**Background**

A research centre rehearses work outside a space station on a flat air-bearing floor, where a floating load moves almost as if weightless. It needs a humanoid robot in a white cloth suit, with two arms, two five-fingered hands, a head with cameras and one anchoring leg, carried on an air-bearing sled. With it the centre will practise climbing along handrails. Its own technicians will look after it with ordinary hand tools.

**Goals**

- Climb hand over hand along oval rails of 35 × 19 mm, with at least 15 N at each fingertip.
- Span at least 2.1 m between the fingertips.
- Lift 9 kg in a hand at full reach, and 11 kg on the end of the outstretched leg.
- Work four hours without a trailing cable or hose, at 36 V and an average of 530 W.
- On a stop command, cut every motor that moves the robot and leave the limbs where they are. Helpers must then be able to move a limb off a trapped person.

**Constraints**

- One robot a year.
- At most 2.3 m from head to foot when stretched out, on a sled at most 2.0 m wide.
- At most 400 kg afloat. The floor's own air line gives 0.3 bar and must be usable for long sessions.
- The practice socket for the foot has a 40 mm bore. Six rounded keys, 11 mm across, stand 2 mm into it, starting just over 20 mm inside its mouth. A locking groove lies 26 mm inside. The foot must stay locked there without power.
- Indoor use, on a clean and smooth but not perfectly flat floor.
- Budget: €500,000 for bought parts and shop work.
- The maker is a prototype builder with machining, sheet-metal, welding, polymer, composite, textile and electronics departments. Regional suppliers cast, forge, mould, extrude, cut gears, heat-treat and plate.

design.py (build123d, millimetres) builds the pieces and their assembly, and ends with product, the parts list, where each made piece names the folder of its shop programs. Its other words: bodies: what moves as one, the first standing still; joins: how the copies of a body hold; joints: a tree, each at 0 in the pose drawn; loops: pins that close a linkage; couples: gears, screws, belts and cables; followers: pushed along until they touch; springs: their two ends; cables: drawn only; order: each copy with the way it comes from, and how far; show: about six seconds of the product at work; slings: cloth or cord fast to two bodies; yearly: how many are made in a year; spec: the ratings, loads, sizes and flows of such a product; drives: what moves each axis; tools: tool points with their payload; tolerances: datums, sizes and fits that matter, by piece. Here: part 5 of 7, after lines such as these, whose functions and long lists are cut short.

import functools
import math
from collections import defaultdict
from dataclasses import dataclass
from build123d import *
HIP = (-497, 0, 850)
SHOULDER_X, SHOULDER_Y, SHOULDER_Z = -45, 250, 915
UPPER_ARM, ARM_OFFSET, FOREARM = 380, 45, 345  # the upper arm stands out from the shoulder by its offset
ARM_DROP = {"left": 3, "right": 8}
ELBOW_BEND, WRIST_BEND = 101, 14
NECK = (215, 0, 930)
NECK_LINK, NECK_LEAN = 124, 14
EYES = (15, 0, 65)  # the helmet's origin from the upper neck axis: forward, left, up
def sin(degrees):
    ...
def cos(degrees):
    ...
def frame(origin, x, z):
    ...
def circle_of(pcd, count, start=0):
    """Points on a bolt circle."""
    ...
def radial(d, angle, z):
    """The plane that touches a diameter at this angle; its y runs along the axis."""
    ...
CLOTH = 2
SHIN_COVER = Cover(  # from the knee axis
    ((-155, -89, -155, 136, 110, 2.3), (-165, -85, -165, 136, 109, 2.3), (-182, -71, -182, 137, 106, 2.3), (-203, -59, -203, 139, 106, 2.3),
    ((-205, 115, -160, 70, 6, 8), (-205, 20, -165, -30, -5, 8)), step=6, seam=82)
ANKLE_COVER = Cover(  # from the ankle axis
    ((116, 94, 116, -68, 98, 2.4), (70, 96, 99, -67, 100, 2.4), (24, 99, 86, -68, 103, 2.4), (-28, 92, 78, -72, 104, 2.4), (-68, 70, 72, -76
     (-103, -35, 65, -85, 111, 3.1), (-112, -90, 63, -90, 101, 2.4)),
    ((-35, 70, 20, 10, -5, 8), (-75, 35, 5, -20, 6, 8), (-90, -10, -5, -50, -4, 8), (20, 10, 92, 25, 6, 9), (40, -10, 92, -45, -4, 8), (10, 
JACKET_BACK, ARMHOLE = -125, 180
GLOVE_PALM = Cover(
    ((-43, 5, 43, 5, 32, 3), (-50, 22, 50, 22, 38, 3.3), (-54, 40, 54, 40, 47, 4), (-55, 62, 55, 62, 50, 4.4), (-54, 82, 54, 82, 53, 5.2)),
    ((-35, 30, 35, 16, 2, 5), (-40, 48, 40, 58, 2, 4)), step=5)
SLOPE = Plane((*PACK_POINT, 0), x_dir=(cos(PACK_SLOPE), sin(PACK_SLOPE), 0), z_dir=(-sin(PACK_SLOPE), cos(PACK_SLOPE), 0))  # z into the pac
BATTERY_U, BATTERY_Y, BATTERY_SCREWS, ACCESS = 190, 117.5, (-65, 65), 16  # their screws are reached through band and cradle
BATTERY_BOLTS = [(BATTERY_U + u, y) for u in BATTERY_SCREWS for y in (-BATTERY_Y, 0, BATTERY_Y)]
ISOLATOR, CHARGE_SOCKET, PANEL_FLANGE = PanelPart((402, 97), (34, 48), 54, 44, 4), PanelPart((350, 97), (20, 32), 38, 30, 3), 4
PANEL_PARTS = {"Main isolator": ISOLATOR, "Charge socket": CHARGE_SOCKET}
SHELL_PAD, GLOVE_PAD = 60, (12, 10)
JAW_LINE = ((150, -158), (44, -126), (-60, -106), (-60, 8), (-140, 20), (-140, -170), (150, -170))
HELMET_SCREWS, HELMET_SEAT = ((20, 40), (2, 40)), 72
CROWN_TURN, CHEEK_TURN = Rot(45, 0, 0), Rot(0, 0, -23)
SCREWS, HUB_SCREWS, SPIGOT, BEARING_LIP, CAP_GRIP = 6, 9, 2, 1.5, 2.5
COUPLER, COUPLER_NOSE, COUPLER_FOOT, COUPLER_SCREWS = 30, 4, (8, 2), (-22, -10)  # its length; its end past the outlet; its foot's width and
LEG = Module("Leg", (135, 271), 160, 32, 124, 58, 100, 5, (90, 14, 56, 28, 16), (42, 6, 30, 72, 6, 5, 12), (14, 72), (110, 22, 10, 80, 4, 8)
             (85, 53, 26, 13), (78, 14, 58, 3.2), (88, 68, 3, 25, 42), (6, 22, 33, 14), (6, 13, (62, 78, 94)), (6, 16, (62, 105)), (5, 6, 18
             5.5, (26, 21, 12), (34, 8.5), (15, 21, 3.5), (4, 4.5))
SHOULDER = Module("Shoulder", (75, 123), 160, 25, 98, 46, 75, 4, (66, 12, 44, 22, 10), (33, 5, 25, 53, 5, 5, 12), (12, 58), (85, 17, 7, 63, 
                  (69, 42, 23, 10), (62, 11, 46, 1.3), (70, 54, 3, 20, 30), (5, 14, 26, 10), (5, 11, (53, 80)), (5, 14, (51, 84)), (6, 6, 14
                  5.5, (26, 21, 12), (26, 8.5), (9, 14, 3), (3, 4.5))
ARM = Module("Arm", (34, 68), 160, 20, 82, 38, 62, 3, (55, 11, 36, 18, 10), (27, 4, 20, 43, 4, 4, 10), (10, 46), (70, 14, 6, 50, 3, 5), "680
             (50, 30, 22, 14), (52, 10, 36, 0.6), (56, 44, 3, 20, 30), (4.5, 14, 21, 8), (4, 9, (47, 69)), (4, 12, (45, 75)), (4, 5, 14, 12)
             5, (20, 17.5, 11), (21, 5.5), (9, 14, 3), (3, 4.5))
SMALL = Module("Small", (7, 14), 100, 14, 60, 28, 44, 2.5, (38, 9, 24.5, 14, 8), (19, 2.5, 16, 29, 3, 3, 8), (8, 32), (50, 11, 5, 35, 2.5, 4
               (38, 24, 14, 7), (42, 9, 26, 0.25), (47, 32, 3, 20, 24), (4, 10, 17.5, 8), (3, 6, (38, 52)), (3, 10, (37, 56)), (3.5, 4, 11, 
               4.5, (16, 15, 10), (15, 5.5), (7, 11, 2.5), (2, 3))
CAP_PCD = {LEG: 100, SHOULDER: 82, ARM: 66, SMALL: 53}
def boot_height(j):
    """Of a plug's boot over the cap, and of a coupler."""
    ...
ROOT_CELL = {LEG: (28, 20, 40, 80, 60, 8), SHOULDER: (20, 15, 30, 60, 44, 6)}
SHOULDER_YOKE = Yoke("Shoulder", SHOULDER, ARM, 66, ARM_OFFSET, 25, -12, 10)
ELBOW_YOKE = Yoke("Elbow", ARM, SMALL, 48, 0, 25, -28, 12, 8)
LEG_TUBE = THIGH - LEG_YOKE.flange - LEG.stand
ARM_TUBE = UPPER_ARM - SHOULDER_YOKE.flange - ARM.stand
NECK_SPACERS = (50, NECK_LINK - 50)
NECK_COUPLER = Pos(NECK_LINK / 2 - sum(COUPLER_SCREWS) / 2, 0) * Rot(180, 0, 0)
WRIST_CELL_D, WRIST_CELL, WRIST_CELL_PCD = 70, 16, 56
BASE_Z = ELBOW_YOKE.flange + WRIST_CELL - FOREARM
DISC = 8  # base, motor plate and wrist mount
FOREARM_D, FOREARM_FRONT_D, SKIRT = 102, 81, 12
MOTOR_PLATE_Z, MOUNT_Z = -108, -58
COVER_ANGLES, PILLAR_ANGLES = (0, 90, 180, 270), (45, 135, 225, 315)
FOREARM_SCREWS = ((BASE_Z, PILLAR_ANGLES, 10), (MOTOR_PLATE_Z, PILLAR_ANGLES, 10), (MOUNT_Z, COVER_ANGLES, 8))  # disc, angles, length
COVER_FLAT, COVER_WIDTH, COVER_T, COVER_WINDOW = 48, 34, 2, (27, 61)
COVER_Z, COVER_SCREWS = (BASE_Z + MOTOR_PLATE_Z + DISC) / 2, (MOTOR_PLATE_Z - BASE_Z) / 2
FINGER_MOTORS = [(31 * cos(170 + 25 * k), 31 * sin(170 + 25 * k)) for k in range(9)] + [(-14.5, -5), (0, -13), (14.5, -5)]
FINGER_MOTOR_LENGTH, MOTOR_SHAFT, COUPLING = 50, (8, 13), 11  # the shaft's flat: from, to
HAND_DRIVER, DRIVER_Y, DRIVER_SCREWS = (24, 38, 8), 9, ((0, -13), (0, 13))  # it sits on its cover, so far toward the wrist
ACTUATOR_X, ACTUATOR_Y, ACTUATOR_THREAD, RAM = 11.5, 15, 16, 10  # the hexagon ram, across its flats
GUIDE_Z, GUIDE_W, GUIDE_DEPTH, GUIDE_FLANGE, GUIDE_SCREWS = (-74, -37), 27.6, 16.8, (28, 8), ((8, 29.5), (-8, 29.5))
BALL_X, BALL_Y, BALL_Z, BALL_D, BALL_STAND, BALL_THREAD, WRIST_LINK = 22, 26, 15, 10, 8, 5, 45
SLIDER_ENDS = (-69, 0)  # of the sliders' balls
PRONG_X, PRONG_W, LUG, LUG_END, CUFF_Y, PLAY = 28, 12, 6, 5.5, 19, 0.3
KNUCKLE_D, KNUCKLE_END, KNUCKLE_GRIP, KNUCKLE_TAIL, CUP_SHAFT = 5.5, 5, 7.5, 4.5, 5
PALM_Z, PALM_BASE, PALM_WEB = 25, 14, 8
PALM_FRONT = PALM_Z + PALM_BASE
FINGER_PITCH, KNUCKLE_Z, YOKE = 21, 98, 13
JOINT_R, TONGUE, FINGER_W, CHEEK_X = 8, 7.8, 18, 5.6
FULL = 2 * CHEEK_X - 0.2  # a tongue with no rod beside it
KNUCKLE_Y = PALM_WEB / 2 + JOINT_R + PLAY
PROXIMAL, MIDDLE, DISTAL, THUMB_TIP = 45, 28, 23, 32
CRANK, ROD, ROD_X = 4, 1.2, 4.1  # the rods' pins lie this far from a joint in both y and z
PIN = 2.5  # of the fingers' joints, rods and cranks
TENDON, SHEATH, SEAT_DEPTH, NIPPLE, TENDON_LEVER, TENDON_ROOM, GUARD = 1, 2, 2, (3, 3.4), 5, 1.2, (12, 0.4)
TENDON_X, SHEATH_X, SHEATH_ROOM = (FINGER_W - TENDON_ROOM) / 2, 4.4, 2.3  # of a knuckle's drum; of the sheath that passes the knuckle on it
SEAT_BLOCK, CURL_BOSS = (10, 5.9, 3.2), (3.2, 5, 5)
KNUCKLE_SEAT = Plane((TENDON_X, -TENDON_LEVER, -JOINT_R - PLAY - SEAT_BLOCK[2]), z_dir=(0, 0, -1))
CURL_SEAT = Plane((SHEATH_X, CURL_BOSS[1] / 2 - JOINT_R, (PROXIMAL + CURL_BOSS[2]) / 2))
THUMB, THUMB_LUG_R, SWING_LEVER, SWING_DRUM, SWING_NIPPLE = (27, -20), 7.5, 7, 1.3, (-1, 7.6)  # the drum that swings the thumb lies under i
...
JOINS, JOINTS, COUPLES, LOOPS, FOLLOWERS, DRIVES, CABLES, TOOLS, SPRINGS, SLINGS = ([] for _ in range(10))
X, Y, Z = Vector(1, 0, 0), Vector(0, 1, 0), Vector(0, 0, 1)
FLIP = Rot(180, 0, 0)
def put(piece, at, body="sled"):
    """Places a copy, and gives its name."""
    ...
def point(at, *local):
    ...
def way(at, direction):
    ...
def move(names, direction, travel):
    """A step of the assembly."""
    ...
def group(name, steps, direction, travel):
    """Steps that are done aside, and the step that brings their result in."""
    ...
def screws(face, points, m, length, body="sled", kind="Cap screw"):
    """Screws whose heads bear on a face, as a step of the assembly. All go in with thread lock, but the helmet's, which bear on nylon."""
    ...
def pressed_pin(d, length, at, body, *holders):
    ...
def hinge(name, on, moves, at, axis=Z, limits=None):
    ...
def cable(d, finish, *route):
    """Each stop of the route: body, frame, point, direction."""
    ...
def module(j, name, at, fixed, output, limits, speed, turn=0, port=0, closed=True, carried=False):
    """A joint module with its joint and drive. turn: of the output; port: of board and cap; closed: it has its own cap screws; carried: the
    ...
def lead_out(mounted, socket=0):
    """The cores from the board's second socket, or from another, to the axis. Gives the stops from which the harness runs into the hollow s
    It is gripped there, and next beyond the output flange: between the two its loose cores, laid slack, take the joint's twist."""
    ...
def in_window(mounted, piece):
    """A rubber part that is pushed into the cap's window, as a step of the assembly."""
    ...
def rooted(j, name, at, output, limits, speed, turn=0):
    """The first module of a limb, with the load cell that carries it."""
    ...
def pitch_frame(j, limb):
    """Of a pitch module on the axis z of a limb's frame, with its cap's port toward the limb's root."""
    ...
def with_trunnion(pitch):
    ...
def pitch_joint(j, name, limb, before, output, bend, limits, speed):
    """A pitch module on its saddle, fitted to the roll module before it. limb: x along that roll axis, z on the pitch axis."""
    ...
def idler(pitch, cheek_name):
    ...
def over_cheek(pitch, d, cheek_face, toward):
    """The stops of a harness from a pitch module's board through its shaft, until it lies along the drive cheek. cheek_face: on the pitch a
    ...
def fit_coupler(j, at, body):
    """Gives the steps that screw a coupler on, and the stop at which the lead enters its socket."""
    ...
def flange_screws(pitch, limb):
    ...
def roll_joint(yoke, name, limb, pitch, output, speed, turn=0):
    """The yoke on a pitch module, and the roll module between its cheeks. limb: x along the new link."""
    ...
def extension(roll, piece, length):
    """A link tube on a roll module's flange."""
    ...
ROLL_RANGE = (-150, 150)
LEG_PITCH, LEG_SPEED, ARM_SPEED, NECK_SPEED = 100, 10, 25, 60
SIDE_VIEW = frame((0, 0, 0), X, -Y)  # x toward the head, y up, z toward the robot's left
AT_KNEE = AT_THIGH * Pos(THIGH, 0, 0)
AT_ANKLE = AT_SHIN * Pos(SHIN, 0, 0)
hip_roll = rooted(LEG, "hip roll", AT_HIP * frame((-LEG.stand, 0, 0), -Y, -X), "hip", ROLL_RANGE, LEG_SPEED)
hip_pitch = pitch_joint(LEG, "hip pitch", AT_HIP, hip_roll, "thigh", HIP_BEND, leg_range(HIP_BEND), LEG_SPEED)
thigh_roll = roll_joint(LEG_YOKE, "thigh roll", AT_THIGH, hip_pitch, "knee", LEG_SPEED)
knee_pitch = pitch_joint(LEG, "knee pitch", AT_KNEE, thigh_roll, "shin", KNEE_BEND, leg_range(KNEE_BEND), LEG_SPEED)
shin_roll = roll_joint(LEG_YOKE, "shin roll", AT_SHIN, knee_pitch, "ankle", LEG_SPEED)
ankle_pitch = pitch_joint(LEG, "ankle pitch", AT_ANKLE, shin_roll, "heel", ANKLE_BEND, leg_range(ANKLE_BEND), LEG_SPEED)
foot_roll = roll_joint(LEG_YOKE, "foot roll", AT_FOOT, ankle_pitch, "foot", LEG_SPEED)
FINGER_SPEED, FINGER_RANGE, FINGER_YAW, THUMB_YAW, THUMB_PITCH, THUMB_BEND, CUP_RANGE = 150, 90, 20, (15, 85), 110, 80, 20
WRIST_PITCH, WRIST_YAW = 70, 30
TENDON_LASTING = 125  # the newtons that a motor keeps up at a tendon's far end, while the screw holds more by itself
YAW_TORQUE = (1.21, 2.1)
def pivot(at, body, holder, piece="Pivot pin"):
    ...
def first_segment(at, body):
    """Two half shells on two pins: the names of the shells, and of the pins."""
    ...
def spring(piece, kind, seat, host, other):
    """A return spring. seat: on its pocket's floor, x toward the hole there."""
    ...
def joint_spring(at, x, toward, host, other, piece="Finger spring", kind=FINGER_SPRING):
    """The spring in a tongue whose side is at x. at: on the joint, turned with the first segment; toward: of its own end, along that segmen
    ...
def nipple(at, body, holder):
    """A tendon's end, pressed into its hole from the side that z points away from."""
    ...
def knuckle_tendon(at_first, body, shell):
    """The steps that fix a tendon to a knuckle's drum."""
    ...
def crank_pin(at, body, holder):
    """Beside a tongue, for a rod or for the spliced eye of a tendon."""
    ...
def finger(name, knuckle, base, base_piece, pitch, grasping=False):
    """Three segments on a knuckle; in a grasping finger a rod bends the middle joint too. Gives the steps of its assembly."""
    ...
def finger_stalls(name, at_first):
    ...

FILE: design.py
def hand(side, forearm, roll):
    """Forearm, wrist and hand from the roll module's flange on. forearm: the frame at the wrist's centre."""
    s, along, roll_body = 1 if side == "right" else -1, way(forearm, Z), roll.output
    cuff_body, palm_body = f"{side} cuff", f"{side} palm"
    at = forearm * Rot(-WRIST_BEND, 0, 0)
    hinge(f"{side} wrist pitch", roll_body, cuff_body, forearm, X, (WRIST_BEND - WRIST_PITCH, WRIST_BEND + WRIST_PITCH))
    hinge(f"{side} wrist yaw", cuff_body, palm_body, at, Y, (-WRIST_YAW, WRIST_YAW))
    palm, cuff, out = put(f"Palm {side}", at, palm_body), put("Wrist cuff", at, cuff_body), way(at, Z)
    units, motors, stalls, noses, magnets, caps = ([] for _ in range(6))

    def leadscrew_unit(joint, nut_z, stroke, rated, peak, lever):
        """Gearmotor, flexible shaft, leadscrew and nut; it gives 420 N at most. Gives the frames of the shell and of the nut's nose, and the shell's name."""
        k = ROUTES[side][joint.removeprefix(side + " ")][0]
        (x, y), (mx, my) = LEADSCREWS[k], FINGER_MOTORS[MOTOR_OF[k]]
        seat, mount = at * Pos(s * x, y, PALM_FRONT) * Rot(0, 0, 0 if y > 0 else 180), forearm * Pos(s * mx, my, MOTOR_PLATE_Z)
        shell, screw, nut_ = put("Leadscrew shell", seat, palm_body), put("Leadscrew", seat, joint + " screw"), put("Leadscrew nut", seat * Pos(0, 0, nut_z), joint + " nut")
        case, shaft = put("Finger motor", mount, roll_body), put("Finger motor shaft", mount, joint + " motor")
        washers = [put(f"Thrust bearing {kind} washer", seat * Pos(0, 0, lift - SHELL_SPIGOT - THRUST[2]), body) for kind, lift, body in (("shaft", 0, joint + " screw"), ("housing", 0.85, palm_body))]
        tip, coupling = put("Shaft tip", seat * Pos(0, 0, -PALM_BASE), joint + " screw"), put("Shaft coupling", mount * Pos(0, 0, MOTOR_SHAFT[0]), joint + " motor")
        magnet = put("Nut magnet", seat * frame((0, SHELL_D / 2 - 0.05 - MAGNET[1], nut_z + MAGNET_Z), X, Y), joint + " nut")
        JOINS.extend([[magnet, nut_, "glue"], *[[a, b, "press"] for a, b in ((shell, palm), (washers[0], screw), (washers[1], palm), (tip, screw), (coupling, shaft))]])
        hinge(joint + " screw", palm_body, joint + " screw", seat)
        hinge(joint + " motor", roll_body, joint + " motor", mount)
        JOINTS.append({"name": joint + " nut", "type": "slide", "on": palm_body, "moves": joint + " nut", "at": seat.position, "axis": out, "range": stroke})
        COUPLES.extend([{"follows": joint + " screw", "drive": joint + " nut", "ratio": -360 / SCREW_LEAD, "between": [screw, nut_], "unit": True},
                        {"follows": joint + " motor", "drive": joint + " screw", "ratio": 1, "cable": True}])
        DRIVES.append({"joint": joint, "by": [case, shaft], "rated": rated, "peak": peak, "speed": round(FINGER_SPEED * TENDON_LEVER / lever)})
        start, slot = Vector(s * mx, my, MOTOR_PLATE_Z + MOTOR_SHAFT[0] + COUPLING), Vector(s * x * 0.55, 5.5, 0) if y > 0 else Vector(s * x * 0.78, -6, 0)
        bow, end = Vector(s * SHAFT_BOWS[k][0], *SHAFT_BOWS[k][1:]), Vector(s * x, y, PALM_Z - FERRULE[1])
        cable(2.5, "white plastic", (joint + " motor", forearm, start, Z), (roll_body, forearm, bow, Vector(slot.X - start.X, slot.Y - start.Y, 50)),
              (cuff_body, at, slot, Vector(end.X - slot.X, end.Y - slot.Y, 1.1 * end.Z)), (joint + " screw", at, end, Z))
        units.append((put("Collar washer", seat * Pos(0, 0, -SCREW_POCKET), palm_body), screw, washers, shell, nut_, tip))
        magnets.append(move(magnet, way(seat, Y), 6))
        motors.append(([case, shaft], coupling))
        return seat, seat * Pos(0, 0, nut_z + NUT), shell

    def tendon_drive(joint, limits, torque, sheath_end, bare, lever=TENDON_LEVER):
        """The tendon closes the joint; the joint's spring opens it, and keeps the tendon taut. sheath_end: the sheath's last stops; bare: the tendon's beyond them."""
        travel = math.radians(lever)
        COUPLES.append({"follows": joint + " nut", "drive": joint, "ratio": -travel, "cable": True})
        seat, nose, shell = leadscrew_unit(joint, NUT_MIDDLE + travel * (limits[0] + limits[1]) / 2, [-travel * limits[1], -travel * limits[0]],
                                           round(min(torque * 2 / 3, TENDON_LASTING * lever / 1000), 2), torque, lever)
        noses.append(put("Tendon stud", nose, joint + " nut"))
        caps.append(put("Shell cap", seat * Pos(0, 0, SHELL), palm_body))
        JOINS.append([caps[-1], shell, "glue"])
        sheath = [*[(palm_body, seat, (0, 0, SHELL + SHELL_CAP[1] - depth), Z) for depth in (SEAT_DEPTH, 0)],
                  *[(palm_body, at, p, direction) for p, direction in ROUTES[side][joint.removeprefix(side + " ")][1:]], *sheath_end]
        cable(SHEATH, "steel", *sheath)
        cable(TENDON, "#c9a94e plastic", (joint + " nut", nose, (0, 0, 0), Z), *sheath, *bare)

    def seated(body, on, face, hand_=1):
        """The stops of a sheath in its seat."""
        mouth, inward = (Vector(hand_ * v.X, v.Y, v.Z) for v in (face.origin, -face.z_dir))
        return [(body, on, mouth + inward * depth, inward) for depth in (0, SEAT_DEPTH)]

    def pitch_drive(name, base, knuckle, pitch, whole, torque, face=KNUCKLE_SEAT):
        at_nipple = knuckle * Rot(pitch - 30.5, 0, 0)
        tendon_drive(name + " pitch", (-pitch, whole - pitch), torque, seated(base, knuckle, face),
                     [(base, knuckle, (TENDON_X, -TENDON_LEVER, 0), Z), (name + " proximal", at_nipple, (TENDON_X, 0, TENDON_LEVER), Y)])

    def curl_drive(name, segment, at_first, bend, whole, torque, *past_knuckle):
        flipped, first = at_first * Pos(0, 0, PROXIMAL) * Rot(0, 180, 0), name + " proximal"
        leaves = point(flipped * CURL_SEAT.location, 0, 0, -CURL_BOSS[2])
        pin = point(at_first * Pos(0, 0, PROXIMAL) * Rot(bend, 0, 0), -SHEATH_X - 0.2, -CRANK, CRANK)
        line = (pin - leaves).normalized()
        tendon_drive(name + " curl", (-bend, whole - bend), torque, [*past_knuckle, *seated(first, flipped, CURL_SEAT)],
                     [(first, Pos(leaves), (0, 0, 0), way(at_first, Z)), (f"{name} {segment}", Pos(pin), line * -PIN / 2, line)])

    rods, cranks, digits = [], [], []
    for k, name in sorted(enumerate(("index", "middle")), key=lambda pair: s * pair[0]):
        full, knuckle = f"{side} {name}", at * Pos(s * finger_x(k), KNUCKLE_Y, KNUCKLE_Z)
        body, axis = full + " yoke", at * frame((s * finger_x(k), PALM_WEB / 2, KNUCKLE_Z - YOKE), -s * X, -Y)
        yoke, crank = put("Finger yoke", knuckle, body), put("Yaw crank", axis, body)
        hinge(full + " yaw", palm_body, body, axis, -s * Z, (-FINGER_YAW, FINGER_YAW))
        _, nose, _ = leadscrew_unit(full + " yaw", NUT_MIDDLE, [-NUT_TRAVEL / 2, NUT_TRAVEL / 2], *YAW_TORQUE, YAW_LEVER)
        noses.append(put("Set screw M3x6", nose * Pos(0, 0, NUT_NOSE), full + " yaw nut"))
        rods.append(put("Yaw rod", nose, full + " yaw nut"))
        pin = axis * Pos(YAW_LEVER, 0, PALM_WEB + 0.2)
        LOOPS.append({"type": "slot", "between": [full + " yaw nut", body], "at": point(pin, 0, 0, 4), "axis": way(at, Y), "along": way(at, X)})
        JOINS.append([crank, yoke, "press"])
        cranks += [move(crank, way(at, -Y), 45) | {"turn": {"at": axis.position, "axis": way(at, s * Y), "angle": 45}}, move(pressed_pin(PIN, 6, pin, body, crank), way(at, -Y), 30)]
        digits += [{"group": full, "steps": [move(yoke, out, 20), *finger(full, knuckle, body, yoke, FINGER_KNUCKLE)]}, {"put": ["@" + full], "path": [way(at, Y) * 8, out * 70]},
                   move(pressed_pin(PIN, 10, axis * Pos(s * 5, 0, -LUG / 2) * Rot(0, -90 * s, 0), body, yoke, crank), way(at, -X), 12)]
        stalls += finger_stalls(full, knuckle * Rot(FINGER_KNUCKLE, 0, 0))
        pitch_drive(full, body, knuckle, FINGER_KNUCKLE, FINGER_RANGE, 2.1)
        curl_drive(full, "middle", knuckle * Rot(FINGER_KNUCKLE, 0, 0), FINGER_CURL, FINGER_RANGE, 1.1,
                   (body, knuckle, (-SHEATH_X, 0.4, -9), Z), (body, knuckle, (-SHEATH_X, -2.4, -0.8), (0, -0.7, 1)))

    little, ring_ = (f"{side} {name} metacarpal" for name in ("little", "ring"))
    cup_axis, ring_axis = (at * Pos(s * x, 0, CUP_Z) * Rot(0, 0, 90 + 90 * s) for x in (CUP_X, finger_x(2)))
    hinge(f"{side} palm cup", palm_body, little, cup_axis, s * Z, (0, CUP_RANGE))
    hinge(f"{side} ring cup", palm_body, ring_, ring_axis, s * Z, (0, CUP_RANGE / 2))
    link, lever = put("Cup link", cup_axis, little), put("Ring lever", ring_axis * Pos(0, 0, CUP_LINK + 0.1), ring_)
    shafts = [put(piece, axis * Pos(0, 0, PALM_Z - CUP_Z), body) for piece, axis, body in (("Cup shaft", cup_axis, little), ("Palm shaft", ring_axis, ring_))]
    bones, fingers = [], []
    for k, name in ((2, "ring"), (3, "little")):
        full, knuckle = f"{side} {name}", at * Pos(s * finger_x(k), KNUCKLE_Y, KNUCKLE_Z)
        bones.append(put("Metacarpal", knuckle, full + " metacarpal"))
        fingers += group(full, [move(bones[-1], out, 20), *finger(full, knuckle, full + " metacarpal", bones[-1], GRASP_KNUCKLE, grasping=True)], out, 60)
        stalls += finger_stalls(full, knuckle * Rot(GRASP_KNUCKLE, 0, 0))
        pitch_drive(full, full + " metacarpal", knuckle, GRASP_KNUCKLE, FINGER_RANGE, 2.1)
    pin, horn = ring_axis * Pos(FINGER_PITCH, 0, 0), cup_axis * Pos(CUP_LEVER, 0, -CUP_HORN[1])
    JOINS.extend([a, b, "press"] for a, b in ((link, shafts[0]), (lever, shafts[1]), (bones[0], shafts[1])))
    LOOPS.append({"type": "slot", "between": [ring_, little], "at": point(pin, 0, 0, CUP_LINK + RING_LEVER / 2), "axis": out, "along": way(at, X)})
    digits += [move(shafts, -out, 60), spring("Pivot spring", PIVOT_SPRING, cup_axis * frame((0, 0, -0.1 - PIVOT_SPRING.pocket), -X, Z), palm_body, little),
               *group(f"{side} cup link", [move(link, out, 20), nipple(horn * Pos(0, 0, -TENDON_ROOM), little, link),
                                           move(pressed_pin(CUP_SHAFT, CUP_LINK + RING_LEVER + CUP_GRIP, pin, little, link, bones[1]), out, 15)], out, 30), move(lever, out, 30), *fingers]
    post = seated(palm_body, at, CUP_SEAT, s)
    tendon_drive(f"{side} palm cup", (0, CUP_RANGE), 2.1, post, [(palm_body, at, post[0][2] + Y * CUP_POST[1], Y), (little, horn, (0, s * NIPPLE[0] / 2, -TENDON_ROOM / 2), (0.1, -s, 0))], CUP_LEVER)

    yaw, pitch, bend = THUMB_POSE
    full, axis = f"{side} thumb", at * Pos(s * THUMB[0], THUMB[1], PALM_FRONT)
    reach, body, sole = Vector(s * cos(yaw), -sin(yaw), 0), full + " yoke", JOINT_R + PLAY + SWING_DRUM
    knuckle = axis * frame(reach * YOKE + Z * sole, reach.cross(Z), reach)
    at_first = knuckle * Rot(pitch, 0, 0)
    at_tip = at_first * Pos(0, 0, PROXIMAL) * Rot(bend, 0, 0)
    yoke, tip = put("Thumb yoke", knuckle, body), put("Thumb tip", at_tip, full + " tip")
    shells, pins = first_segment(at_first, full + " proximal")
    swing = (THUMB_YAW[0] - yaw, THUMB_YAW[1] - yaw)
    hinge(full + " yaw", palm_body, body, axis, -s * Z, swing)
    hinge(full + " pitch", body, full + " proximal", at_first, X, (-pitch, THUMB_PITCH - pitch))
    hinge(full + " curl", full + " proximal", full + " tip", at_tip, X, (-bend, THUMB_BEND - bend))
    stalls.append(("Thumb stall", at_first, full + " proximal", full + " tip"))
    across, drum = way(knuckle, X), knuckle * Pos(0, sole, -YOKE)
    floor = axis * frame((0, 0, -PIVOT_SPRING.pocket), -reach, Z)
    springs = [joint_spring(at_first, FULL / 2, -1, body, full + " proximal", "Thumb spring"), joint_spring(at_first * Pos(0, 0, PROXIMAL), FULL / 2, 1, full + " tip", full + " proximal")]
    thumb = [spring("Pivot spring", PIVOT_SPRING, floor, palm_body, body),
             *group(full, [move(yoke, out, 20), nipple(drum * frame((SWING_NIPPLE[0], -0.05, SWING_NIPPLE[1]), X, -Y), body, yoke), move(tip, out, 20), move(crank_pin(at_tip, full + " tip", tip), -across, 8), *springs,
                           move(pins, across, 20), move(shells[0], across, 12), move(shells[1], -across, 12), *knuckle_tendon(at_first, full + " proximal", shells[0])], out, 50), pivot(floor, palm_body, palm, "Thumb pin")]
    boss = seated(palm_body, at, SWING_SEAT, s)
    thumb.insert(0, pivot(at * Pos(s * SWING_STOP[0], SWING_STOP[1], PALM_FRONT) * Rot(0, 0, 90 - 90 * s), palm_body, palm, "Sheath stop"))
    tendon_drive(full + " yaw", swing, 1.7, boss, [(palm_body, at, boss[0][2] + s * X * STOP_D, s * X), (palm_body, axis * Rot(0, 0, -8 * s), (0, -SWING_LEVER, SWING_DRUM / 2), s * X),
                                                  (body, drum * Rot(0, 10.5 * s - 7.5, 0), (0, -SWING_DRUM / 2, SWING_LEVER), -s * X)], SWING_LEVER)
    pitch_drive(full, body, knuckle, pitch, THUMB_PITCH, 1.7, THUMB_SEAT)
    curl_drive(full, "tip", at_first, bend, THUMB_BEND, 0.7)

    drives, links = [], []
    for k, name in ((1, "pitch"), (-1, "yaw")):
        slider, link_body = f"{side} wrist slider {name}", f"{side} wrist link {name}"
        far = point(Rot(-WRIST_BEND, 0, 0), k * BALL_X, BALL_Y, BALL_Z)
        near = Vector(k * BALL_X, ACTUATOR_Y, far.Z - math.sqrt(WRIST_LINK ** 2 - (far.Y - ACTUATOR_Y) ** 2))
        drives.append([put("Wrist actuator", forearm * Pos(k * ACTUATOR_X, ACTUATOR_Y, MOTOR_PLATE_Z), roll_body),
                       put("Wrist slider", forearm * Pos(k * ACTUATOR_X, ACTUATOR_Y, near.Z) * Rot(0, 0, 90 - 90 * k), slider)])
        links.append(move([put("Wrist link", forearm * frame(near, far - near, X), link_body), put("Ball stud", forearm * Pos(near) * Rot(0, 90 * k, 0), slider),
                           put("Ball stud", forearm * Pos(far) * Rot(0, 90 * k, 0), palm_body)], way(forearm, k * X), 30))
        JOINTS.append({"name": slider, "type": "slide", "on": roll_body, "moves": slider, "at": point(forearm, *near), "axis": along, "range": [round(end - near.Z, 1) for end in SLIDER_ENDS]})
        JOINTS.append({"name": link_body, "type": "ball", "on": slider, "moves": link_body, "at": point(forearm, *near), "axis": way(forearm, X), "range": {"tilt": [-30, 30], "lean": [-30, 30], "turn": [-60, 60]}})
        LOOPS.append({"between": [link_body, palm_body], "type": "ball", "at": point(forearm, *far), "axis": way(forearm, X)})
        DRIVES.append({"joint": f"{side} wrist {name}", "by": drives[-1], "rated": 6, "peak": 10, "speed": 60, "brake": True, "with": f"{side} wrist {'yaw' if k > 0 else 'pitch'}"})

    def shell_screws(k):
        z, angles, length = FOREARM_SCREWS[k]
        return [screws(forearm * radial(forearm_diameter(z + DISC / 2 - 3.5), angle, z + DISC / 2).location, [(0, 0)], 3, length, roll_body, "Countersunk screw") for angle in angles]

    cell, base = forearm * Pos(0, 0, BASE_Z - WRIST_CELL), forearm * Pos(0, 0, BASE_Z)
    base_name, mount, shell = put("Forearm base", base, roll_body), put("Wrist mount", forearm * Pos(0, 0, MOUNT_Z), roll_body), put("Forearm shell", forearm, roll_body)
    guide = [move(put("Wrist guide", forearm, roll_body), along, 90), screws(forearm * Pos(0, 0, MOUNT_Z + DISC + GUIDE_FLANGE[1]), GUIDE_SCREWS, 5, 16, roll_body)]
    covers = []
    for angle in COVER_ANGLES:  # the drivers are plugged in at the open windows, and go in with their covers
        flat = forearm * radial(2 * COVER_FLAT, angle, COVER_Z).location
        face, normal, (to_discs, to_driver) = flat * Pos(0, 0, COVER_T), way(flat, Z), cover_screws()
        covers += [*group(f"{side} forearm cover {angle}", [move(put("Forearm cover", flat, roll_body), normal, 20), move(put("Hand driver", flat * Pos(0, DRIVER_Y, 0) * FLIP, roll_body), -normal, 20),
                                                            screws(face, to_driver, 3, 6, roll_body, "Countersunk screw")], normal, 20), screws(face, to_discs, 3, 8, roll_body, "Countersunk screw")]
    cable(SMALL.harness, "black rubber", *lead_out(roll), *forearm_leads(forearm, at, s, roll_body, palm_body))
    pack = [move(put("Motor plate", forearm * Pos(0, 0, MOTOR_PLATE_Z), roll_body), along, 20), *[move(pair, -along, 20) for pair, _ in motors], move([coupling for _, coupling in motors], along, 20),
            *[move(pair, -along, 100) for pair in drives]]
    sensors = [put("Nut sensor", at * Pos(0, k * SENSOR_Y, PALM_FRONT), palm_body) for k in (1, -1)]
    JOINS.extend([sensor, palm, "glue"] for sensor in sensors)
    palm_steps = [move(palm, out, 20), *[move([unit[k] for unit in units], out, 70) for k in (0, 1)], *[move(names, out, 70) for unit in units for names in unit[2:5]], move([unit[5] for unit in units], -out, 10),
                  *magnets, *[move(names, out, 70) for names in (noses, *caps, rods, sensors)], *cranks, *thumb, *digits]
    TOOLS.append({"on": palm, "at": point(at, 0, -PALM_WEB / 2, 60), "payload_kg": 9})  # the task load of 89 N
    steps = [move(put("Wrist load cell", cell, roll_body), along, 20), screws(cell * Pos(0, 0, WRIST_CELL - 6), circle_of(SMALL.flange_screws[3], SCREWS), 3, 16, roll_body),
             move(base_name, along, 20), screws(base * Pos(0, 0, DISC - 4.5), circle_of(WRIST_CELL_PCD, 4, 45), 4, 10, roll_body),
             *group(f"{side} forearm", [move(shell, along, 20), *group(f"{side} motor pack", pack, -along, 180), *shell_screws(1), move(mount, along, 30), *shell_screws(2), *guide], along, 40), *shell_screws(0), *covers,
             move(cuff, along, 30), *[pivot(forearm * Rot(0, 90 * k, 0) * Pos(0, 0, PRONG_X - PLAY), cuff_body, cuff) for k in (1, -1)],
             *group(f"{side} hand", palm_steps, out, 40), *[pivot(at * Rot(90 * k, 0, 0) * Pos(0, 0, CUFF_Y), cuff_body, cuff) for k in (1, -1)], *links]
    for piece, mouth, *ends in stalls:  # each is pulled over its finger, and folds at the joint that it spans
        panels = [put(f"{piece} {half}", mouth * frame((0, 0, 0), Y, X), ends[0]) for half in ("left", "right")]
        JOINS.append([*panels, "sew"])
        SLINGS.extend([panel_, *ends] for panel_ in panels)
        steps += [{"put": [panel_], "in_place": "threaded"} for panel_ in panels]
    return steps, at, palm, shell


def forearm_leads(forearm, at_hand, s, body, palm_body):
    """Each lead hangs in a loop behind its motor, which lets its driver be lifted out of the window. Gives the last stops of the arm's harness."""
    radius, end, loop = COVER_FLAT - HAND_DRIVER[2] / 2, COVER_Z + DRIVER_Y - HAND_DRIVER[1] / 2, BASE_Z + DISC + 3

    def socket(angle, x, out=0):
        return point(radial(2 * (radius + out), angle, end + 1.5).location, x, 0, 0)

    def looped(d, finish, *stops, to):
        last = Vector(stops[-1][2])
        cable(d, finish, *stops, (body, forearm, ((last.X + to.X) / 2, (last.Y + to.Y) / 2, loop), (to.X - last.X, to.Y - last.Y, 0)), (body, forearm, to, Z))

    for shift, finish in ((1, "red plastic"), (-1, "grey plastic")):  # ribbons: the windings, and the encoder
        for angle, motors in DRIVER_OF.items():
            for x, k in zip(DRIVER_SOCKETS, motors):
                mx, my = FINGER_MOTORS[k]
                looped(0.8, finish, (body, forearm, (s * mx, my + shift, MOTOR_PLATE_Z - FINGER_MOTOR_LENGTH), -Z), to=socket(90 + s * (angle - 90), s * x, shift))
        for k in (1, -1):  # of each wrist actuator, with its brake
            cable(0.8, finish, (body, forearm, (k * ACTUATOR_X, ACTUATOR_Y + ACTUATOR_D / 2, loop + 4 - shift), Y), (body, forearm, socket(90, -k * DRIVER_SOCKETS[-1], shift), Z))
        looped(0.8, "grey plastic", (palm_body, at_hand, (0, shift * (SENSOR_Y + 0.8), PALM_FRONT + 9), (0, shift, -1.5)), (palm_body, at_hand, (0, shift * SENSOR_HOLE_Y, PALM_FRONT), -Z),
               (palm_body, at_hand, (0, shift * SENSOR_HOLE_Y, PALM_Z), -Z), (palm_body, at_hand, (0, shift * 10, 0), -Z), (body, forearm, (0, shift * 5, GUIDE_Z[1]), -Z),
               (body, forearm, (shift, 0, MOTOR_PLATE_Z + DISC), -Z),
               (body, forearm, (shift, 0, MOTOR_PLATE_Z - FINGER_MOTOR_LENGTH), -Z), to=socket(90 - 90 * shift, 10.5 * shift) - Z * 1.5)
    for angle in COVER_ANGLES[:3]:  # power and CAN go from driver to driver
        cable(3, "black rubber", *[(body, forearm, point(radial(2 * (radius - 2), angle - 90 + 90 * k, COVER_Z).location, (1 - 2 * k) * HAND_DRIVER[0] / 2, 0, 0),
                                    way(radial(2 * radius, angle - 75 + 60 * k, 0).location, X)) for k in (0, 1)])
    bend = 3 * SMALL.harness
    return [(body, forearm, (0, 0, loop - bend + 2), Z), (body, forearm, (0, -bend, loop + 2), -Y), (body, forearm, (0, bend - radius, loop + 2), -Y),
            (body, forearm, (0, -radius, loop + 2 + bend), Z), (body, forearm, (0, -radius, end), Z)]


ROUTES = {  # of each axis: its leadscrew, and the points and directions of its sheath over the palm, where it lies in a bow that is slack for the whole range
    "right": {"index yaw": (6,), "middle yaw": (9,),
              "index pitch": (0, ((22.5, 12.5, 80), (9, 7, 3)), ((33, 16, 77.5), (10, -1, -2)), ((40, 11, 79.5), (2, -6, 5))),
              "index curl": (1, ((2, 15, 85), (1, 7, 8)), ((13, 19.5, 87), (9, -3, -7)), ((22, 15.5, 82.5), (8, -4, 1))),
              "middle pitch": (2, ((2.5, 16.5, 76), (-2, 8, -3)), ((4, 22.5, 75), (7, 8, 0)), ((18, 14.5, 79.5), (0, -8, 0))),
              "middle curl": (4, ((-5, 14, 77), (9, 6, -1)), ((3.5, 15, 80), (5, -2, 6))),
              "ring pitch": (5, ((-16.5, 8.5, 74.5), (7, 2, 9)), ((-10, 9, 78.5), (9, -1, 2))),
              "little pitch": (3, ((-10.5, 13, 79.5), (-9, 4, -1)), ((-19.5, 11, 80), (-6, -5, 2))),
              "thumb pitch": (7, ((10, -12, 76.5), (-1, -9, 4)), ((13, -21, 73), (4, -2, -8)), ((16, -18.5, 59), (1, -1, -6))),
              "thumb curl": (8, ((16.5, -12, 81.5), (13, -2, 3)), ((32, -7.5, 76.5), (5, 0, -10)), ((31, -13, 64.5), (-2, -8, -6))),
              "thumb yaw": (10, ((-9.5, -16, 76.5), (2, -11, -3)), ((-7.5, -23, 62), (1, -2, -10)), ((-6, -24, 52), (3, -1, -16))),
              "palm cup": (11, ((-22, -16.5, 78), (-4, -9, 0)), ((-27, -27.5, 72.5), (-4, -8, -6)), ((-32.5, -34.5, 63), (-6, 1, -12)))},
    "left": {"index yaw": (6,), "middle yaw": (9,),
             "index pitch": (1, ((-5.5, 14.5, 76.5), (6, 9, -3)), ((-15, 23.5, 78.5), (-8, -7, 3)), ((-19.5, 12, 80), (-5, -9, 1))),
             "index curl": (0, ((-25, 15.5, 80), (-12, 3, 1)), ((-32.5, 15, 82), (-8, -3, 5))),
             "middle pitch": (5, ((9.5, 12, 77), (-12, 2, -2)), ((5, 12, 77.5), (-14, -3, 5))),
             "middle curl": (2, ((-3, 14, 77.5), (-2, 9, 2)), ((-13, 16.5, 82.5), (-5, -7, 4))),
             "ring pitch": (3, ((4.5, 8, 75), (4, 1, 8)), ((12, 8, 79.5), (11, -1, 1))),
             "little pitch": (4, ((16.5, 6.5, 79), (11, -1, 5)), ((25.5, 6.5, 79), (8, 0, -3)), ((35, 7, 79), (6, 0, 3))),
             "thumb pitch": (7, ((-16.5, -14.5, 76.5), (-6, -5, -2)), ((-22, -16, 69), (-2, 4, -10)), ((-24.5, -11.5, 61), (-5, 5, -10))),
             "thumb curl": (8, ((-2, -17.5, 77), (2, -13, -2)), ((0, -34, 68), (-5, -3, -7)), ((-24, -25.5, 62), (-9, -4, 2))),
             "thumb yaw": (10, ((7.5, -10, 76), (-7, -6, 4)), ((2, -16.5, 73), (-2, -5, -9)), ((4, -22.5, 50.5), (2, -3, -10))),
             "palm cup": (11, ((21, -15, 76.5), (6, -13, -2)), ((27.5, -29.5, 70), (4, -9, -6)), ((32, -34.5, 62.5), (4, 1, -7)))}}
DRIVER_OF = {180: (0, 9, 1, 2), 270: (3, 10, 4, 5), 0: (6, 7, 11, 8)}  # the finger motors of the driver at each angle; the fourth has the wrist's two
MOTOR_OF = (8, 7, 11, 9, 1, 0, 6, 5, 10, 4, 3, 2)  # the motor of each leadscrew
# The crest of each leadscrew's flexible shaft, between the wrist mount and the cuff: it lies loose there, and is still slack at the ends of the wrist's range
SHAFT_BOWS = ((12, -11, -46), (3, -3, -46), (-4, 3, -46), (-7, -13, -42), (-14, -16, -42), (-20, -13, -42),
              (25, 4, -50), (25, -13, -46), (10, -15, -42), (4, -7, -46), (5, -16, -46), (0, -19, -42))

# ---------------------------------------------------------------- suit
AT_TRUNK = Pos(SHOULDER_X, 0, SHOULDER_Z) * SIDE_VIEW
AT_SLOPE = AT_TRUNK * SLOPE.location


def dress(name, at, body, *held_by, join="glue"):
    """A cover's two panels, closed round a link from both sides. They come off for service: their closing seam, their seams with other covers,
    and the hold of covers and shells on collars, ribs and pads are hook-and-loop tape, here and below listed as sewn and glued."""
    panels = [put(f"{name} {side}", at, body) for side in ("left", "right")]
    JOINS.append([*panels, "sew"])
    JOINS.extend([panel_, holder, join] for panel_ in panels for holder in held_by)
    return panels, [move(panel_, way(at, side * Z), 130) for panel_, side in zip(panels, (1, -1))]


def collar(piece, roll, station):
    """A foam collar on a roll module's gear case."""
    name = put(piece, roll.at * Pos(0, 0, station), roll.fixed)
    JOINS.append([name, roll.names["case"], "glue"])
    roll.steps.append(move(name, way(roll.at, -Z), 50))
    return name


def side_view(at):
    return Pos(at.position) * SIDE_VIEW

# ---------------------------------------------------------------- foot
def foot():
    at, body, out = foot_roll.out * FLIP, "foot", way(foot_roll.out, -Z)
    dome, cell = at * Pos(0, 0, FOOT_NECK), at * Pos(0, 0, FOOT_NECK + FOOT_DOME)
    sleeve = cell * Pos(0, 0, FOOT_CELL)
    tip = sleeve * Pos(0, 0, FOOT_COLLAR)
    probe = put("Foot probe", tip, body)
    TOOLS.append({"on": probe, "at": point(tip, 0, 0, PROBE), "payload_kg": 11})  # the larger task load, 111 N
    cable(4, "black rubber", *lead_out(foot_roll), (body, dome, (0, 0, FOOT_DOME - 10), Z), (body, cell, (8, 0, 5), (1, 0, 0.3)))
    web = tip * Pos(0, 0, -PROBE_SEAT - COLLAR_WEB)
    cable(2, "red plastic", (body, cell, (-8, 0, 5), X), (body, web, (0, 0, -RELEASE[1]), Z))  # from the load cell's node to the latch's actuator
    for start, size, finish in ((-1, 38, "white plastic"), (-1, 47, "black rubber"), (1, 26, "white plastic")):
        drop = 36 if finish.startswith("white") and start < 0 else -12
        cable(4, finish, (body, cell, (start * 37, 4, 9), (start, 0, drop / 90)), (body, cell, (start * (37 + size), -start * 22, 9 + drop / 2), (0, -start, drop / 60)),
              (body, cell, (start * 44, -start * 48, 9 + drop * 0.7), (-start, 0, 0)), (body, cell, (start * 8, -start * 58, 9 + drop / 4), (-start, 0, -drop / 40)), (body, cell, (-start * 14, -start * 34, 9), (-start * 0.3, start, 0)))
    dome_name, collar_name = put("Foot dome", dome, body), put("Foot collar", sleeve, body)

    def dowels(frame_, points, z, length, holder, direction):
        return move([pressed_pin(FOOT_DOWEL, length, frame_ * Pos(*p, z), body, holder) for p in points], direction, length)

    case, rod_, cam = put("Latch actuator", web, body), *[put(piece, tip * Pos(0, 0, CAM_FOOT), "latch cam") for piece in ("Latch actuator rod", "Latch cam")]
    JOINTS.append({"name": "foot latch", "type": "slide", "on": body, "moves": "latch cam", "at": tip.position, "axis": out, "range": [-CAM_STROKE, 0]})
    DRIVES.append({"joint": "foot latch", "by": [case, rod_], "rated": 20, "peak": 40, "speed": 8})
    probe_steps = [move(probe, out, 20), dowels(tip, PROBE_DOWELS, -2 * PROBE_SEAT, 2 * PROBE_SEAT, probe, -out), move(collar_name, -out, 30), dowels(sleeve, COLLAR_DOWELS, -6, 16, collar_name, -out),
                   screws(web * FLIP, PROBE_BOLTS, 8, 25, body), *group("latch drive", [move([case, rod_], out, 20), move(cam, out, 20)], -out, 70)]
    for k in (1, 2):
        ray, name = tip * radial(0, 180 * k - 90, LATCH_Z).location, f"latch pin {k}"
        seat, outward = ray * Pos(0, 0, CAM_D / 2 + LATCH_FLANGE), way(ray, Z)
        pin, coil, bush = put("Latch pin", ray * Pos(0, 0, CAM_D / 2), name), put("Latch spring", seat, body), put("Latch bush", ray * Pos(0, 0, BUSH_SEAT), body)
        JOINTS.append({"name": name, "type": "slide", "on": body, "moves": name, "at": ray.position, "axis": outward, "range": [-round(LATCH_STROKE, 2), 0]})
        FOLLOWERS.append({"joint": name, "between": [pin, cam], "toward": -1})
        SPRINGS.append({"copy": coil, "from": [name, seat.position], "to": [body, point(ray, 0, 0, BUSH_SEAT)]})
        JOINS.append([bush, probe, "press"])
        probe_steps += [move(piece, outward, 25) for piece in (pin, coil, bush)]
    return [move(put("Foot neck", at, body), out, 20), screws(at * Pos(0, 0, 6), circle_of(LEG.flange_screws[3], SCREWS, 30), 6, 16, body),
            *group("foot dome", [move(dome_name, out, 20), dowels(dome, NECK_DOWELS, -7.5, 35, dome_name, out)], out, 20),
            move(put("Ankle load cell", cell, body), out, 20), screws(cell * Pos(0, 0, FOOT_CELL - 2 * CELL_STEP - 6.5), NECK_BOLTS, 6, 40, body),
            *group("probe", probe_steps, out, 20), screws(sleeve * Pos(0, 0, COLLAR_GRIP), COLLAR_BOLTS, 6, 30, body)]


leg_collars = [collar(piece, roll, 28) for piece, roll in (("Thigh collar", thigh_roll), ("Shin collar", shin_roll), ("Ankle collar", foot_roll))]
LEG_STEPS = [*hip_pitch.steps, *thigh_roll.steps, *extension(thigh_roll, "Leg tube", LEG_TUBE), *knee_pitch.steps, *shin_roll.steps, *extension(shin_roll, "Leg tube", LEG_TUBE),
             *ankle_pitch.steps, *foot_roll.steps, *foot()]
shin_panels, shin_steps = dress("Shin cover", side_view(AT_KNEE), "shin", leg_collars[1])
ankle_panels, ankle_steps = dress("Ankle cover", side_view(AT_KNEE) * Pos(SHIN_COVER.rows[-1][0] - ANKLE_COVER.rows[0][0], SHIN_COVER.rows[-1][3] - ANKLE_COVER.rows[0][1], 0), "shin")
JOINS.extend([a, b, "sew"] for a, b in zip(shin_panels, ankle_panels))
LEG_STEPS += [*dress("Knee cover", side_view(AT_KNEE), "thigh", leg_collars[0])[1], *shin_steps, *ankle_steps, *dress("Foot cover", side_view(AT_ANKLE), "heel", leg_collars[2])[1]]


# ---------------------------------------------------------------- arms
def arm(side):
    """Gives the shoulder's roll module, the steps that build the arm on it, and the shoulder's gusset."""
    s, drop = 1 if side == "right" else -1, ARM_DROP[side]
    level = frame((SHOULDER_X, s * SHOULDER_Y, SHOULDER_Z), s * Y, -s * Z)
    shoulder = level * Rot(-s * drop, 0, 0)
    upper = shoulder * Rot(0, 0, -90)
    elbow = frame(point(upper, UPPER_ARM, ARM_OFFSET, 0), way(upper, X), Y)
    lower = elbow * Rot(0, 0, ELBOW_BEND)
    first = rooted(SHOULDER, f"{side} shoulder roll", level * frame((-SHOULDER.stand, 0, 0), -Y, -X), f"{side} shoulder", ROLL_RANGE, ARM_SPEED, s * drop)
    second = pitch_joint(SHOULDER, f"{side} shoulder pitch", shoulder, first, f"{side} upper arm", -90, (-10, 150), ARM_SPEED)
    third = roll_joint(SHOULDER_YOKE, f"{side} upper arm roll", upper, second, f"{side} elbow", ARM_SPEED, 90)
    sleeve_collar = collar("Sleeve collar", third, 13)
    PLACES["Sleeve collar"][-1] *= Rot(0, 0, 90)
    fourth = pitch_joint(ARM, f"{side} elbow pitch", elbow, third, f"{side} elbow yoke", ELBOW_BEND, (-5 - ELBOW_BEND, 112 - ELBOW_BEND), ARM_SPEED)
    fifth = roll_joint(ELBOW_YOKE, f"{side} forearm roll", lower, fourth, f"{side} forearm", ARM_SPEED)
    forearm = lower * frame((FOREARM, 0, 0), Z, X)
    hand_steps, at_hand, palm, shell = hand(side, forearm, fifth)
    cloth = lower * frame((0, 0, 0), Y, -Z)
    cuff_collar = put("Gauntlet collar", forearm * Pos(0, 0, BASE_Z - SKIRT + 0.5) * Rot(0, 0, 90), fifth.output)
    pads = [put("Glove pad", at_hand * Pos(k * (38 + GLOVE_PAD[0] / 2), 0, PALM_Z + 2), f"{side} palm") for k in (1, -1)]
    gloves = [put("Glove back", at_hand * frame((0, 0, 0), -X, Y), f"{side} palm"), put("Glove palm", at_hand * frame((0, 0, 0), X, -Y), f"{side} palm")]
    hollow = put("Glove hollow", at_hand * Pos(0, 0, GLOVE_PALM.rows[-1][1] + CLOTH * (s > 0)) * frame((0, 0, 0), s * X, -s * Z), f"{side} palm")
    inner = cloth * Pos(0, 0, s * (SHOULDER_Y + ARM_OFFSET - ARMHOLE - CLOTH))
    gusset, cover = put("Shoulder gusset", inner * Pos(0, 0, -CLOTH * (s < 0))), put(f"Shoulder cover {side}", inner)
    JOINS.extend([[cuff_collar, shell, "glue"], [*gloves, "sew"], [hollow, gloves[1], "sew"], [cover, gusset, "sew"], *[[pad, piece, "glue"] for pad in pads for piece in (palm, *gloves)]])
    forearm_steps = next(step for step in hand_steps if step.get("group") == f"{side} forearm")["steps"]
    forearm_steps.append(move(cuff_collar, way(forearm, Z), 220))
    rest = [*third.steps, *extension(third, "Arm tube", ARM_TUBE), *fourth.steps, *fifth.steps, *hand_steps, *[move(pad, way(at_hand, k * X), 20) for pad, k in zip(pads, (1, -1))],
            *[move(glove, way(at_hand, k * Y), 60) for glove, k in zip(gloves, (1, -1))], move(hollow, way(at_hand, -Y), 60), *dress("Gauntlet", cloth, fifth.output, cuff_collar)[1], *dress("Sleeve", cloth, second.output, sleeve_collar)[1]]
    second.steps[0]["steps"] += rest
    return first, [move(gusset, s * Y, 40), *second.steps, move(cover, s * Y, 220)], gusset


ARMS = {side: arm(side) for side in ("left", "right")}

# ---------------------------------------------------------------- neck and head
AT_NECK = Pos(NECK) * SIDE_VIEW
AT_NECK_LINK = AT_NECK * Rot(0, 0, NECK_LEAN)
AT_SKULL = AT_NECK_LINK * Pos(NECK_LINK, 0, 0) * Rot(0, 0, -NECK_LEAN)
AT_HEAD = AT_SKULL * frame((EYES[2], EYES[0], 0), Y, X)
neck_yaw = module(SMALL, "neck yaw", AT_NECK * frame((-SMALL.stand, 0, 0), -Y, -X), "sled", "neck base", (-70, 70), NECK_SPEED, closed=False)
neck_pitch = pitch_joint(SMALL, "neck lower pitch", AT_NECK, neck_yaw, "neck", NECK_LEAN, (-30 - NECK_LEAN, 35 - NECK_LEAN), NECK_SPEED)
head_pitch = with_trunnion(module(SMALL, "neck upper pitch", pitch_frame(SMALL, AT_SKULL), "head", "neck", (-20, 35), NECK_SPEED, NECK_LEAN, 120, carried=True))


def head():
    up, left, base, stand = way(AT_HEAD, Z), way(AT_NECK, Z), AT_HEAD * Pos(0, 0, BRACKET_Z), SMALL.centre + SMALL.cheek[0]
    cheeks = [put("Neck drive cheek", AT_NECK_LINK * Pos(0, 0, -stand), "neck"), put("Neck idler cheek", AT_NECK_LINK * Pos(0, 0, stand) * FLIP, "neck")]
    holes = bracket_holes()
    cameras = [move(put("Camera frame", base, "head"), up, 20), move([put("Camera", base * Pos(CAMERA_X, k * CAMERA_Y, BRACKET), "head") for k in (1, -1)], up, 100),
               screws(base * FLIP, holes[4:], 3, 8, "head")]
    head_pitch.steps += [*group("cameras", cameras, up, 30), screws(base * Pos(0, 0, BRACKET), holes[:4], 3, 8, "head")]
    shells = [put(f"Helmet {piece}", AT_HEAD * turn, "head") for piece, turn in (("crown", CROWN_TURN.inverse()), ("cheek left", CHEEK_TURN.inverse()), ("cheek right", CHEEK_TURN))]
    nape = put("Nape cover", AT_HEAD * frame((JAW_LINE[2][0], 0, 0), Z, -X), "head")
    JOINS.extend([a, b, "glue"] for a, b in (*zip(shells, shells[1:] + shells[:1]), (nape, shells[1]), (nape, shells[2])))
    spacer_screws = [screws(AT_NECK_LINK * turn * Pos(0, 0, stand - 4), [(x, 0) for x in NECK_SPACERS], 4, 10, "neck") for turn in (FLIP, Location())]
    d, face, upper = SMALL.harness, AT_NECK_LINK * Pos(0, 0, -stand), AT_NECK_LINK * Pos(NECK_LINK, 0, -stand)
    coupling, socket = fit_coupler(SMALL, face * NECK_COUPLER, "neck")
    cable(d, "black rubber", *over_cheek(neck_pitch, d, face, X), socket)
    cable(d, "black rubber", *lead_out(head_pitch, SMALL.cap[2]), ("neck", upper, (0, 0, 2 * d), -Z), ("neck", upper, (-3 * d, 0, -d), -X), ("neck", face * NECK_COUPLER, (COUPLER_NOSE, 0, boot_height(SMALL) / 2), -X))
    head_pitch.steps.append(in_window(head_pitch, "Blind grommet"))  # the upper module is fed through its shaft
    for k in (1, -1):  # from the computer, outside the neck's modules, with a bow at each joint
        cable(3, "black rubber", ("sled", Pos(SHOULDER_X, 0, SHOULDER_Z), (COMPUTER_X + COMPUTER[0] / 2, 6 * k, SPINE_TOP + THIN_PLATE + 20), X), ("sled", AT_NECK, (-110, 66, -6 * k), (1, -0.2, 0)),
              ("neck base", AT_NECK, (-30, 58, -18 * k), X), ("neck", AT_NECK_LINK, (60, 30, -12 * k), X), ("head", AT_HEAD, (34, 22 * k, BRACKET_Z - 45), (0, 0.5 * k, 1)),
              ("head", AT_HEAD, (14, 62 * k, BRACKET_Z - 16), (-1, 0.2 * k, 0.5)), ("head", AT_HEAD, (-20, 62 * k, BRACKET_Z + 6), (-0.5, -0.2 * k, 1)), ("head", AT_HEAD, (-22, 44 * k, BRACKET_Z + 26), (0.3, -k, 0.2)),
              ("head", AT_HEAD, (CAMERA_X - 24, k * CAMERA_Y, BRACKET_Z + 28), X))
    steps = [*neck_pitch.steps, move(cheeks[0], -left, 30), flange_screws(neck_pitch, AT_NECK_LINK), *group("head", head_pitch.steps, left, 30), flange_screws(head_pitch, AT_NECK_LINK * Pos(NECK_LINK, 0, 0)),
             move([put("Neck spacer", AT_NECK_LINK * Pos(x, 0, -SMALL.centre), "neck") for x in NECK_SPACERS], left, 20), spacer_screws[0],
             *group("neck idler", [move(cheeks[1], left, 20), *[move(idler(pitch, cheeks[1]), -left, 20) for pitch in (neck_pitch, head_pitch)]], left, 30), spacer_screws[1], *coupling]
    closing = [*group("helmet", [move(shells[0], up, 20), move(shells[1], way(AT_HEAD, Y), 110), move(shells[2], way(AT_HEAD, -Y), 110)], up, 230),
               *[screws(AT_HEAD * Plane((0, k * (HELMET_SEAT + 8), 0), x_dir=X, z_dir=k * Y).location, [(x, -k * z) for x, z in HELMET_SCREWS], 3, 12, "head") for k in (1, -1)],
               move(nape, way(AT_HEAD, -X), 90)]
    return steps, closing


NECK_STEPS, HELMET_STEPS = head()


# ---------------------------------------------------------------- trunk
def skeleton():
    """The plates, with batteries, electronics and the first module of each limb."""
    back, inward = AT_SLOPE * Pos(0, 0, CLOTH), way(AT_SLOPE, Z)
    sunk = "Countersunk screw"
    back_plate = put("Back plate", back)
    steps = [move(back_plate, inward, 20)]
    for side, k in (("left", 1), ("right", -1)):
        first, at = ARMS[side][0], AT_TRUNK * Pos(0, 0, k * EDGE_Y - PLATE / 2)
        inside, out = AT_TRUNK * Pos(0, 0, k * (SPINE_Y - PLATE)) * Rot(90 + 90 * k, 0, 0), way(AT_TRUNK, k * Z)
        converter = put("Converter", AT_TRUNK * Pos(*CONVERTER_AT, k * SPINE_Y) * Rot(90 - 90 * k, 0, 0))
        socket = AT_TRUNK * Pos(0, 0, k * SPINE_Y) * Rot(90 - 90 * k, 0, 0)
        first.steps += [move(put("Shoulder socket", socket), -out, 40), screws(socket * Pos(0, 0, -SOCKET_SINK - SOCKET_WALL) * FLIP, circle_of(ROOT_CELL[SHOULDER][4], SCREWS), 6, 16)]
        steps += group(f"{side} side", [move(put("Side plate", at), out, 20), *group(f"{side} shoulder roll module", first.steps, out, 40), screws(socket * Pos(0, 0, SOCKET_WALL), circle_of(SOCKET_PCD, SCREWS), 6, 20),
                                        move(converter, out, 20), screws(inside, [(CONVERTER_AT[0] + x, -k * (CONVERTER_AT[1] + y)) for x, y in CONVERTER_SCREWS], 5, 20)], inward, 60)
    steps.append(screws(back * FLIP, across(BACK_SCREWS), 6, 25, kind=sunk))
    batteries = [put("Battery", back * Pos(BATTERY_U, y, PLATE)) for y in (BATTERY_Y, 0, -BATTERY_Y)]
    steps += [*[move(battery, way(AT_SLOPE, -X), 280) for battery in batteries], screws(back * FLIP, BATTERY_BOLTS, 6, 20, kind=sunk),
              move(put("Power unit", back * Pos(POWER_U, 0, PLATE)), way(AT_SLOPE, X), 200), screws(back * FLIP, [(POWER_U + u, y) for u, y in POWER_HOLES], 6, 20, kind=sunk)]
    waist = frame((SHOULDER_X + SPINE_FRONT - WAIST_PLATE, 0, HIP[2]), Z, X)
    steps += [*group("waist", [move(put("Waist plate", waist), X, 20), *group("hip roll module", hip_roll.steps, -X, 30), screws(waist * Pos(0, 0, WAIST_PLATE), circle_of(ROOT_CELL[LEG][4], SCREWS), 8, 30)], Z, 260),
              screws(waist * FLIP, across(WAIST_SCREWS), 6, 30, kind=sunk)]
    neck = frame((SHOULDER_X + SPINE_REAR, 0, NECK[2]), Z, X)
    steps += [*group("neck root", [move(put("Neck plate", neck), X, 20), *group("neck yaw module", neck_yaw.steps, X, 30), screws(neck * FLIP, circle_of(CAP_PCD[SMALL], SCREWS), SMALL.m, 20)], X, 40),
              screws(neck * Pos(0, 0, NECK_PLATE), across(NECK_SCREWS), 6, 20)]
    chest = Pos(SHOULDER_X, 0, SHOULDER_Z + SPINE_TOP)
    chest_plate = put("Chest plate", chest)
    steps += [move(chest_plate, Z, 30), screws(chest * Pos(0, 0, THIN_PLATE), across(CHEST_SCREWS), 6, 16, kind=sunk), move(put("Computer", chest * Pos(COMPUTER_X, 0, THIN_PLATE)), Z, 30),
              screws(chest * Pos(0, 0, THIN_PLATE + 4), [(COMPUTER_X + x, y) for x, y in COMPUTER_SCREWS], 5, 10)]
    return steps, back_plate, chest_plate, batteries


def panel_parts():
    """They go in from outside when the skeleton is on the cradle. The isolator's leads go from and to the power unit; the socket's goes to the batteries' busbar there."""
    steps, lid, (u, y), turn = [], CLOTH + PLATE + POWER_UNIT[2], ISOLATOR.at, 27
    for piece, panel_part in PANEL_PARTS.items():
        at = AT_SLOPE * Pos(*panel_part.at, CLOTH) * FLIP
        steps += [move(put(piece, at), way(at, Z), panel_part.barrel[1] + 2), screws(at * Pos(0, 0, PANEL_FLANGE), panel_screws(panel_part), panel_part.m, 12)]
    for stud in ISOLATOR_STUDS:
        cable(8, "red plastic", *[("sled", AT_SLOPE, (u + stud, *place), direction) for place, direction in (
            ((y, CLOTH + ISOLATOR.barrel[1]), Z), ((y, ISOLATOR_LOOP - turn), Z), ((y - turn, ISOLATOR_LOOP), -Y), ((y - 2 * turn, ISOLATOR_LOOP - turn), -Z), ((y - 2 * turn, lid), -Z))])
    u, y = CHARGE_SOCKET.at
    cable(5, "red plastic", *[("sled", AT_SLOPE, (u - 4, *place), direction) for place, direction in (
        ((y, CLOTH + CHARGE_SOCKET.barrel[1]), Z), ((y, lid - 35), Z), ((y - turn, lid - 8), -Y), ((POWER_UNIT[1] / 2, lid - 8), -Y))])
    return steps
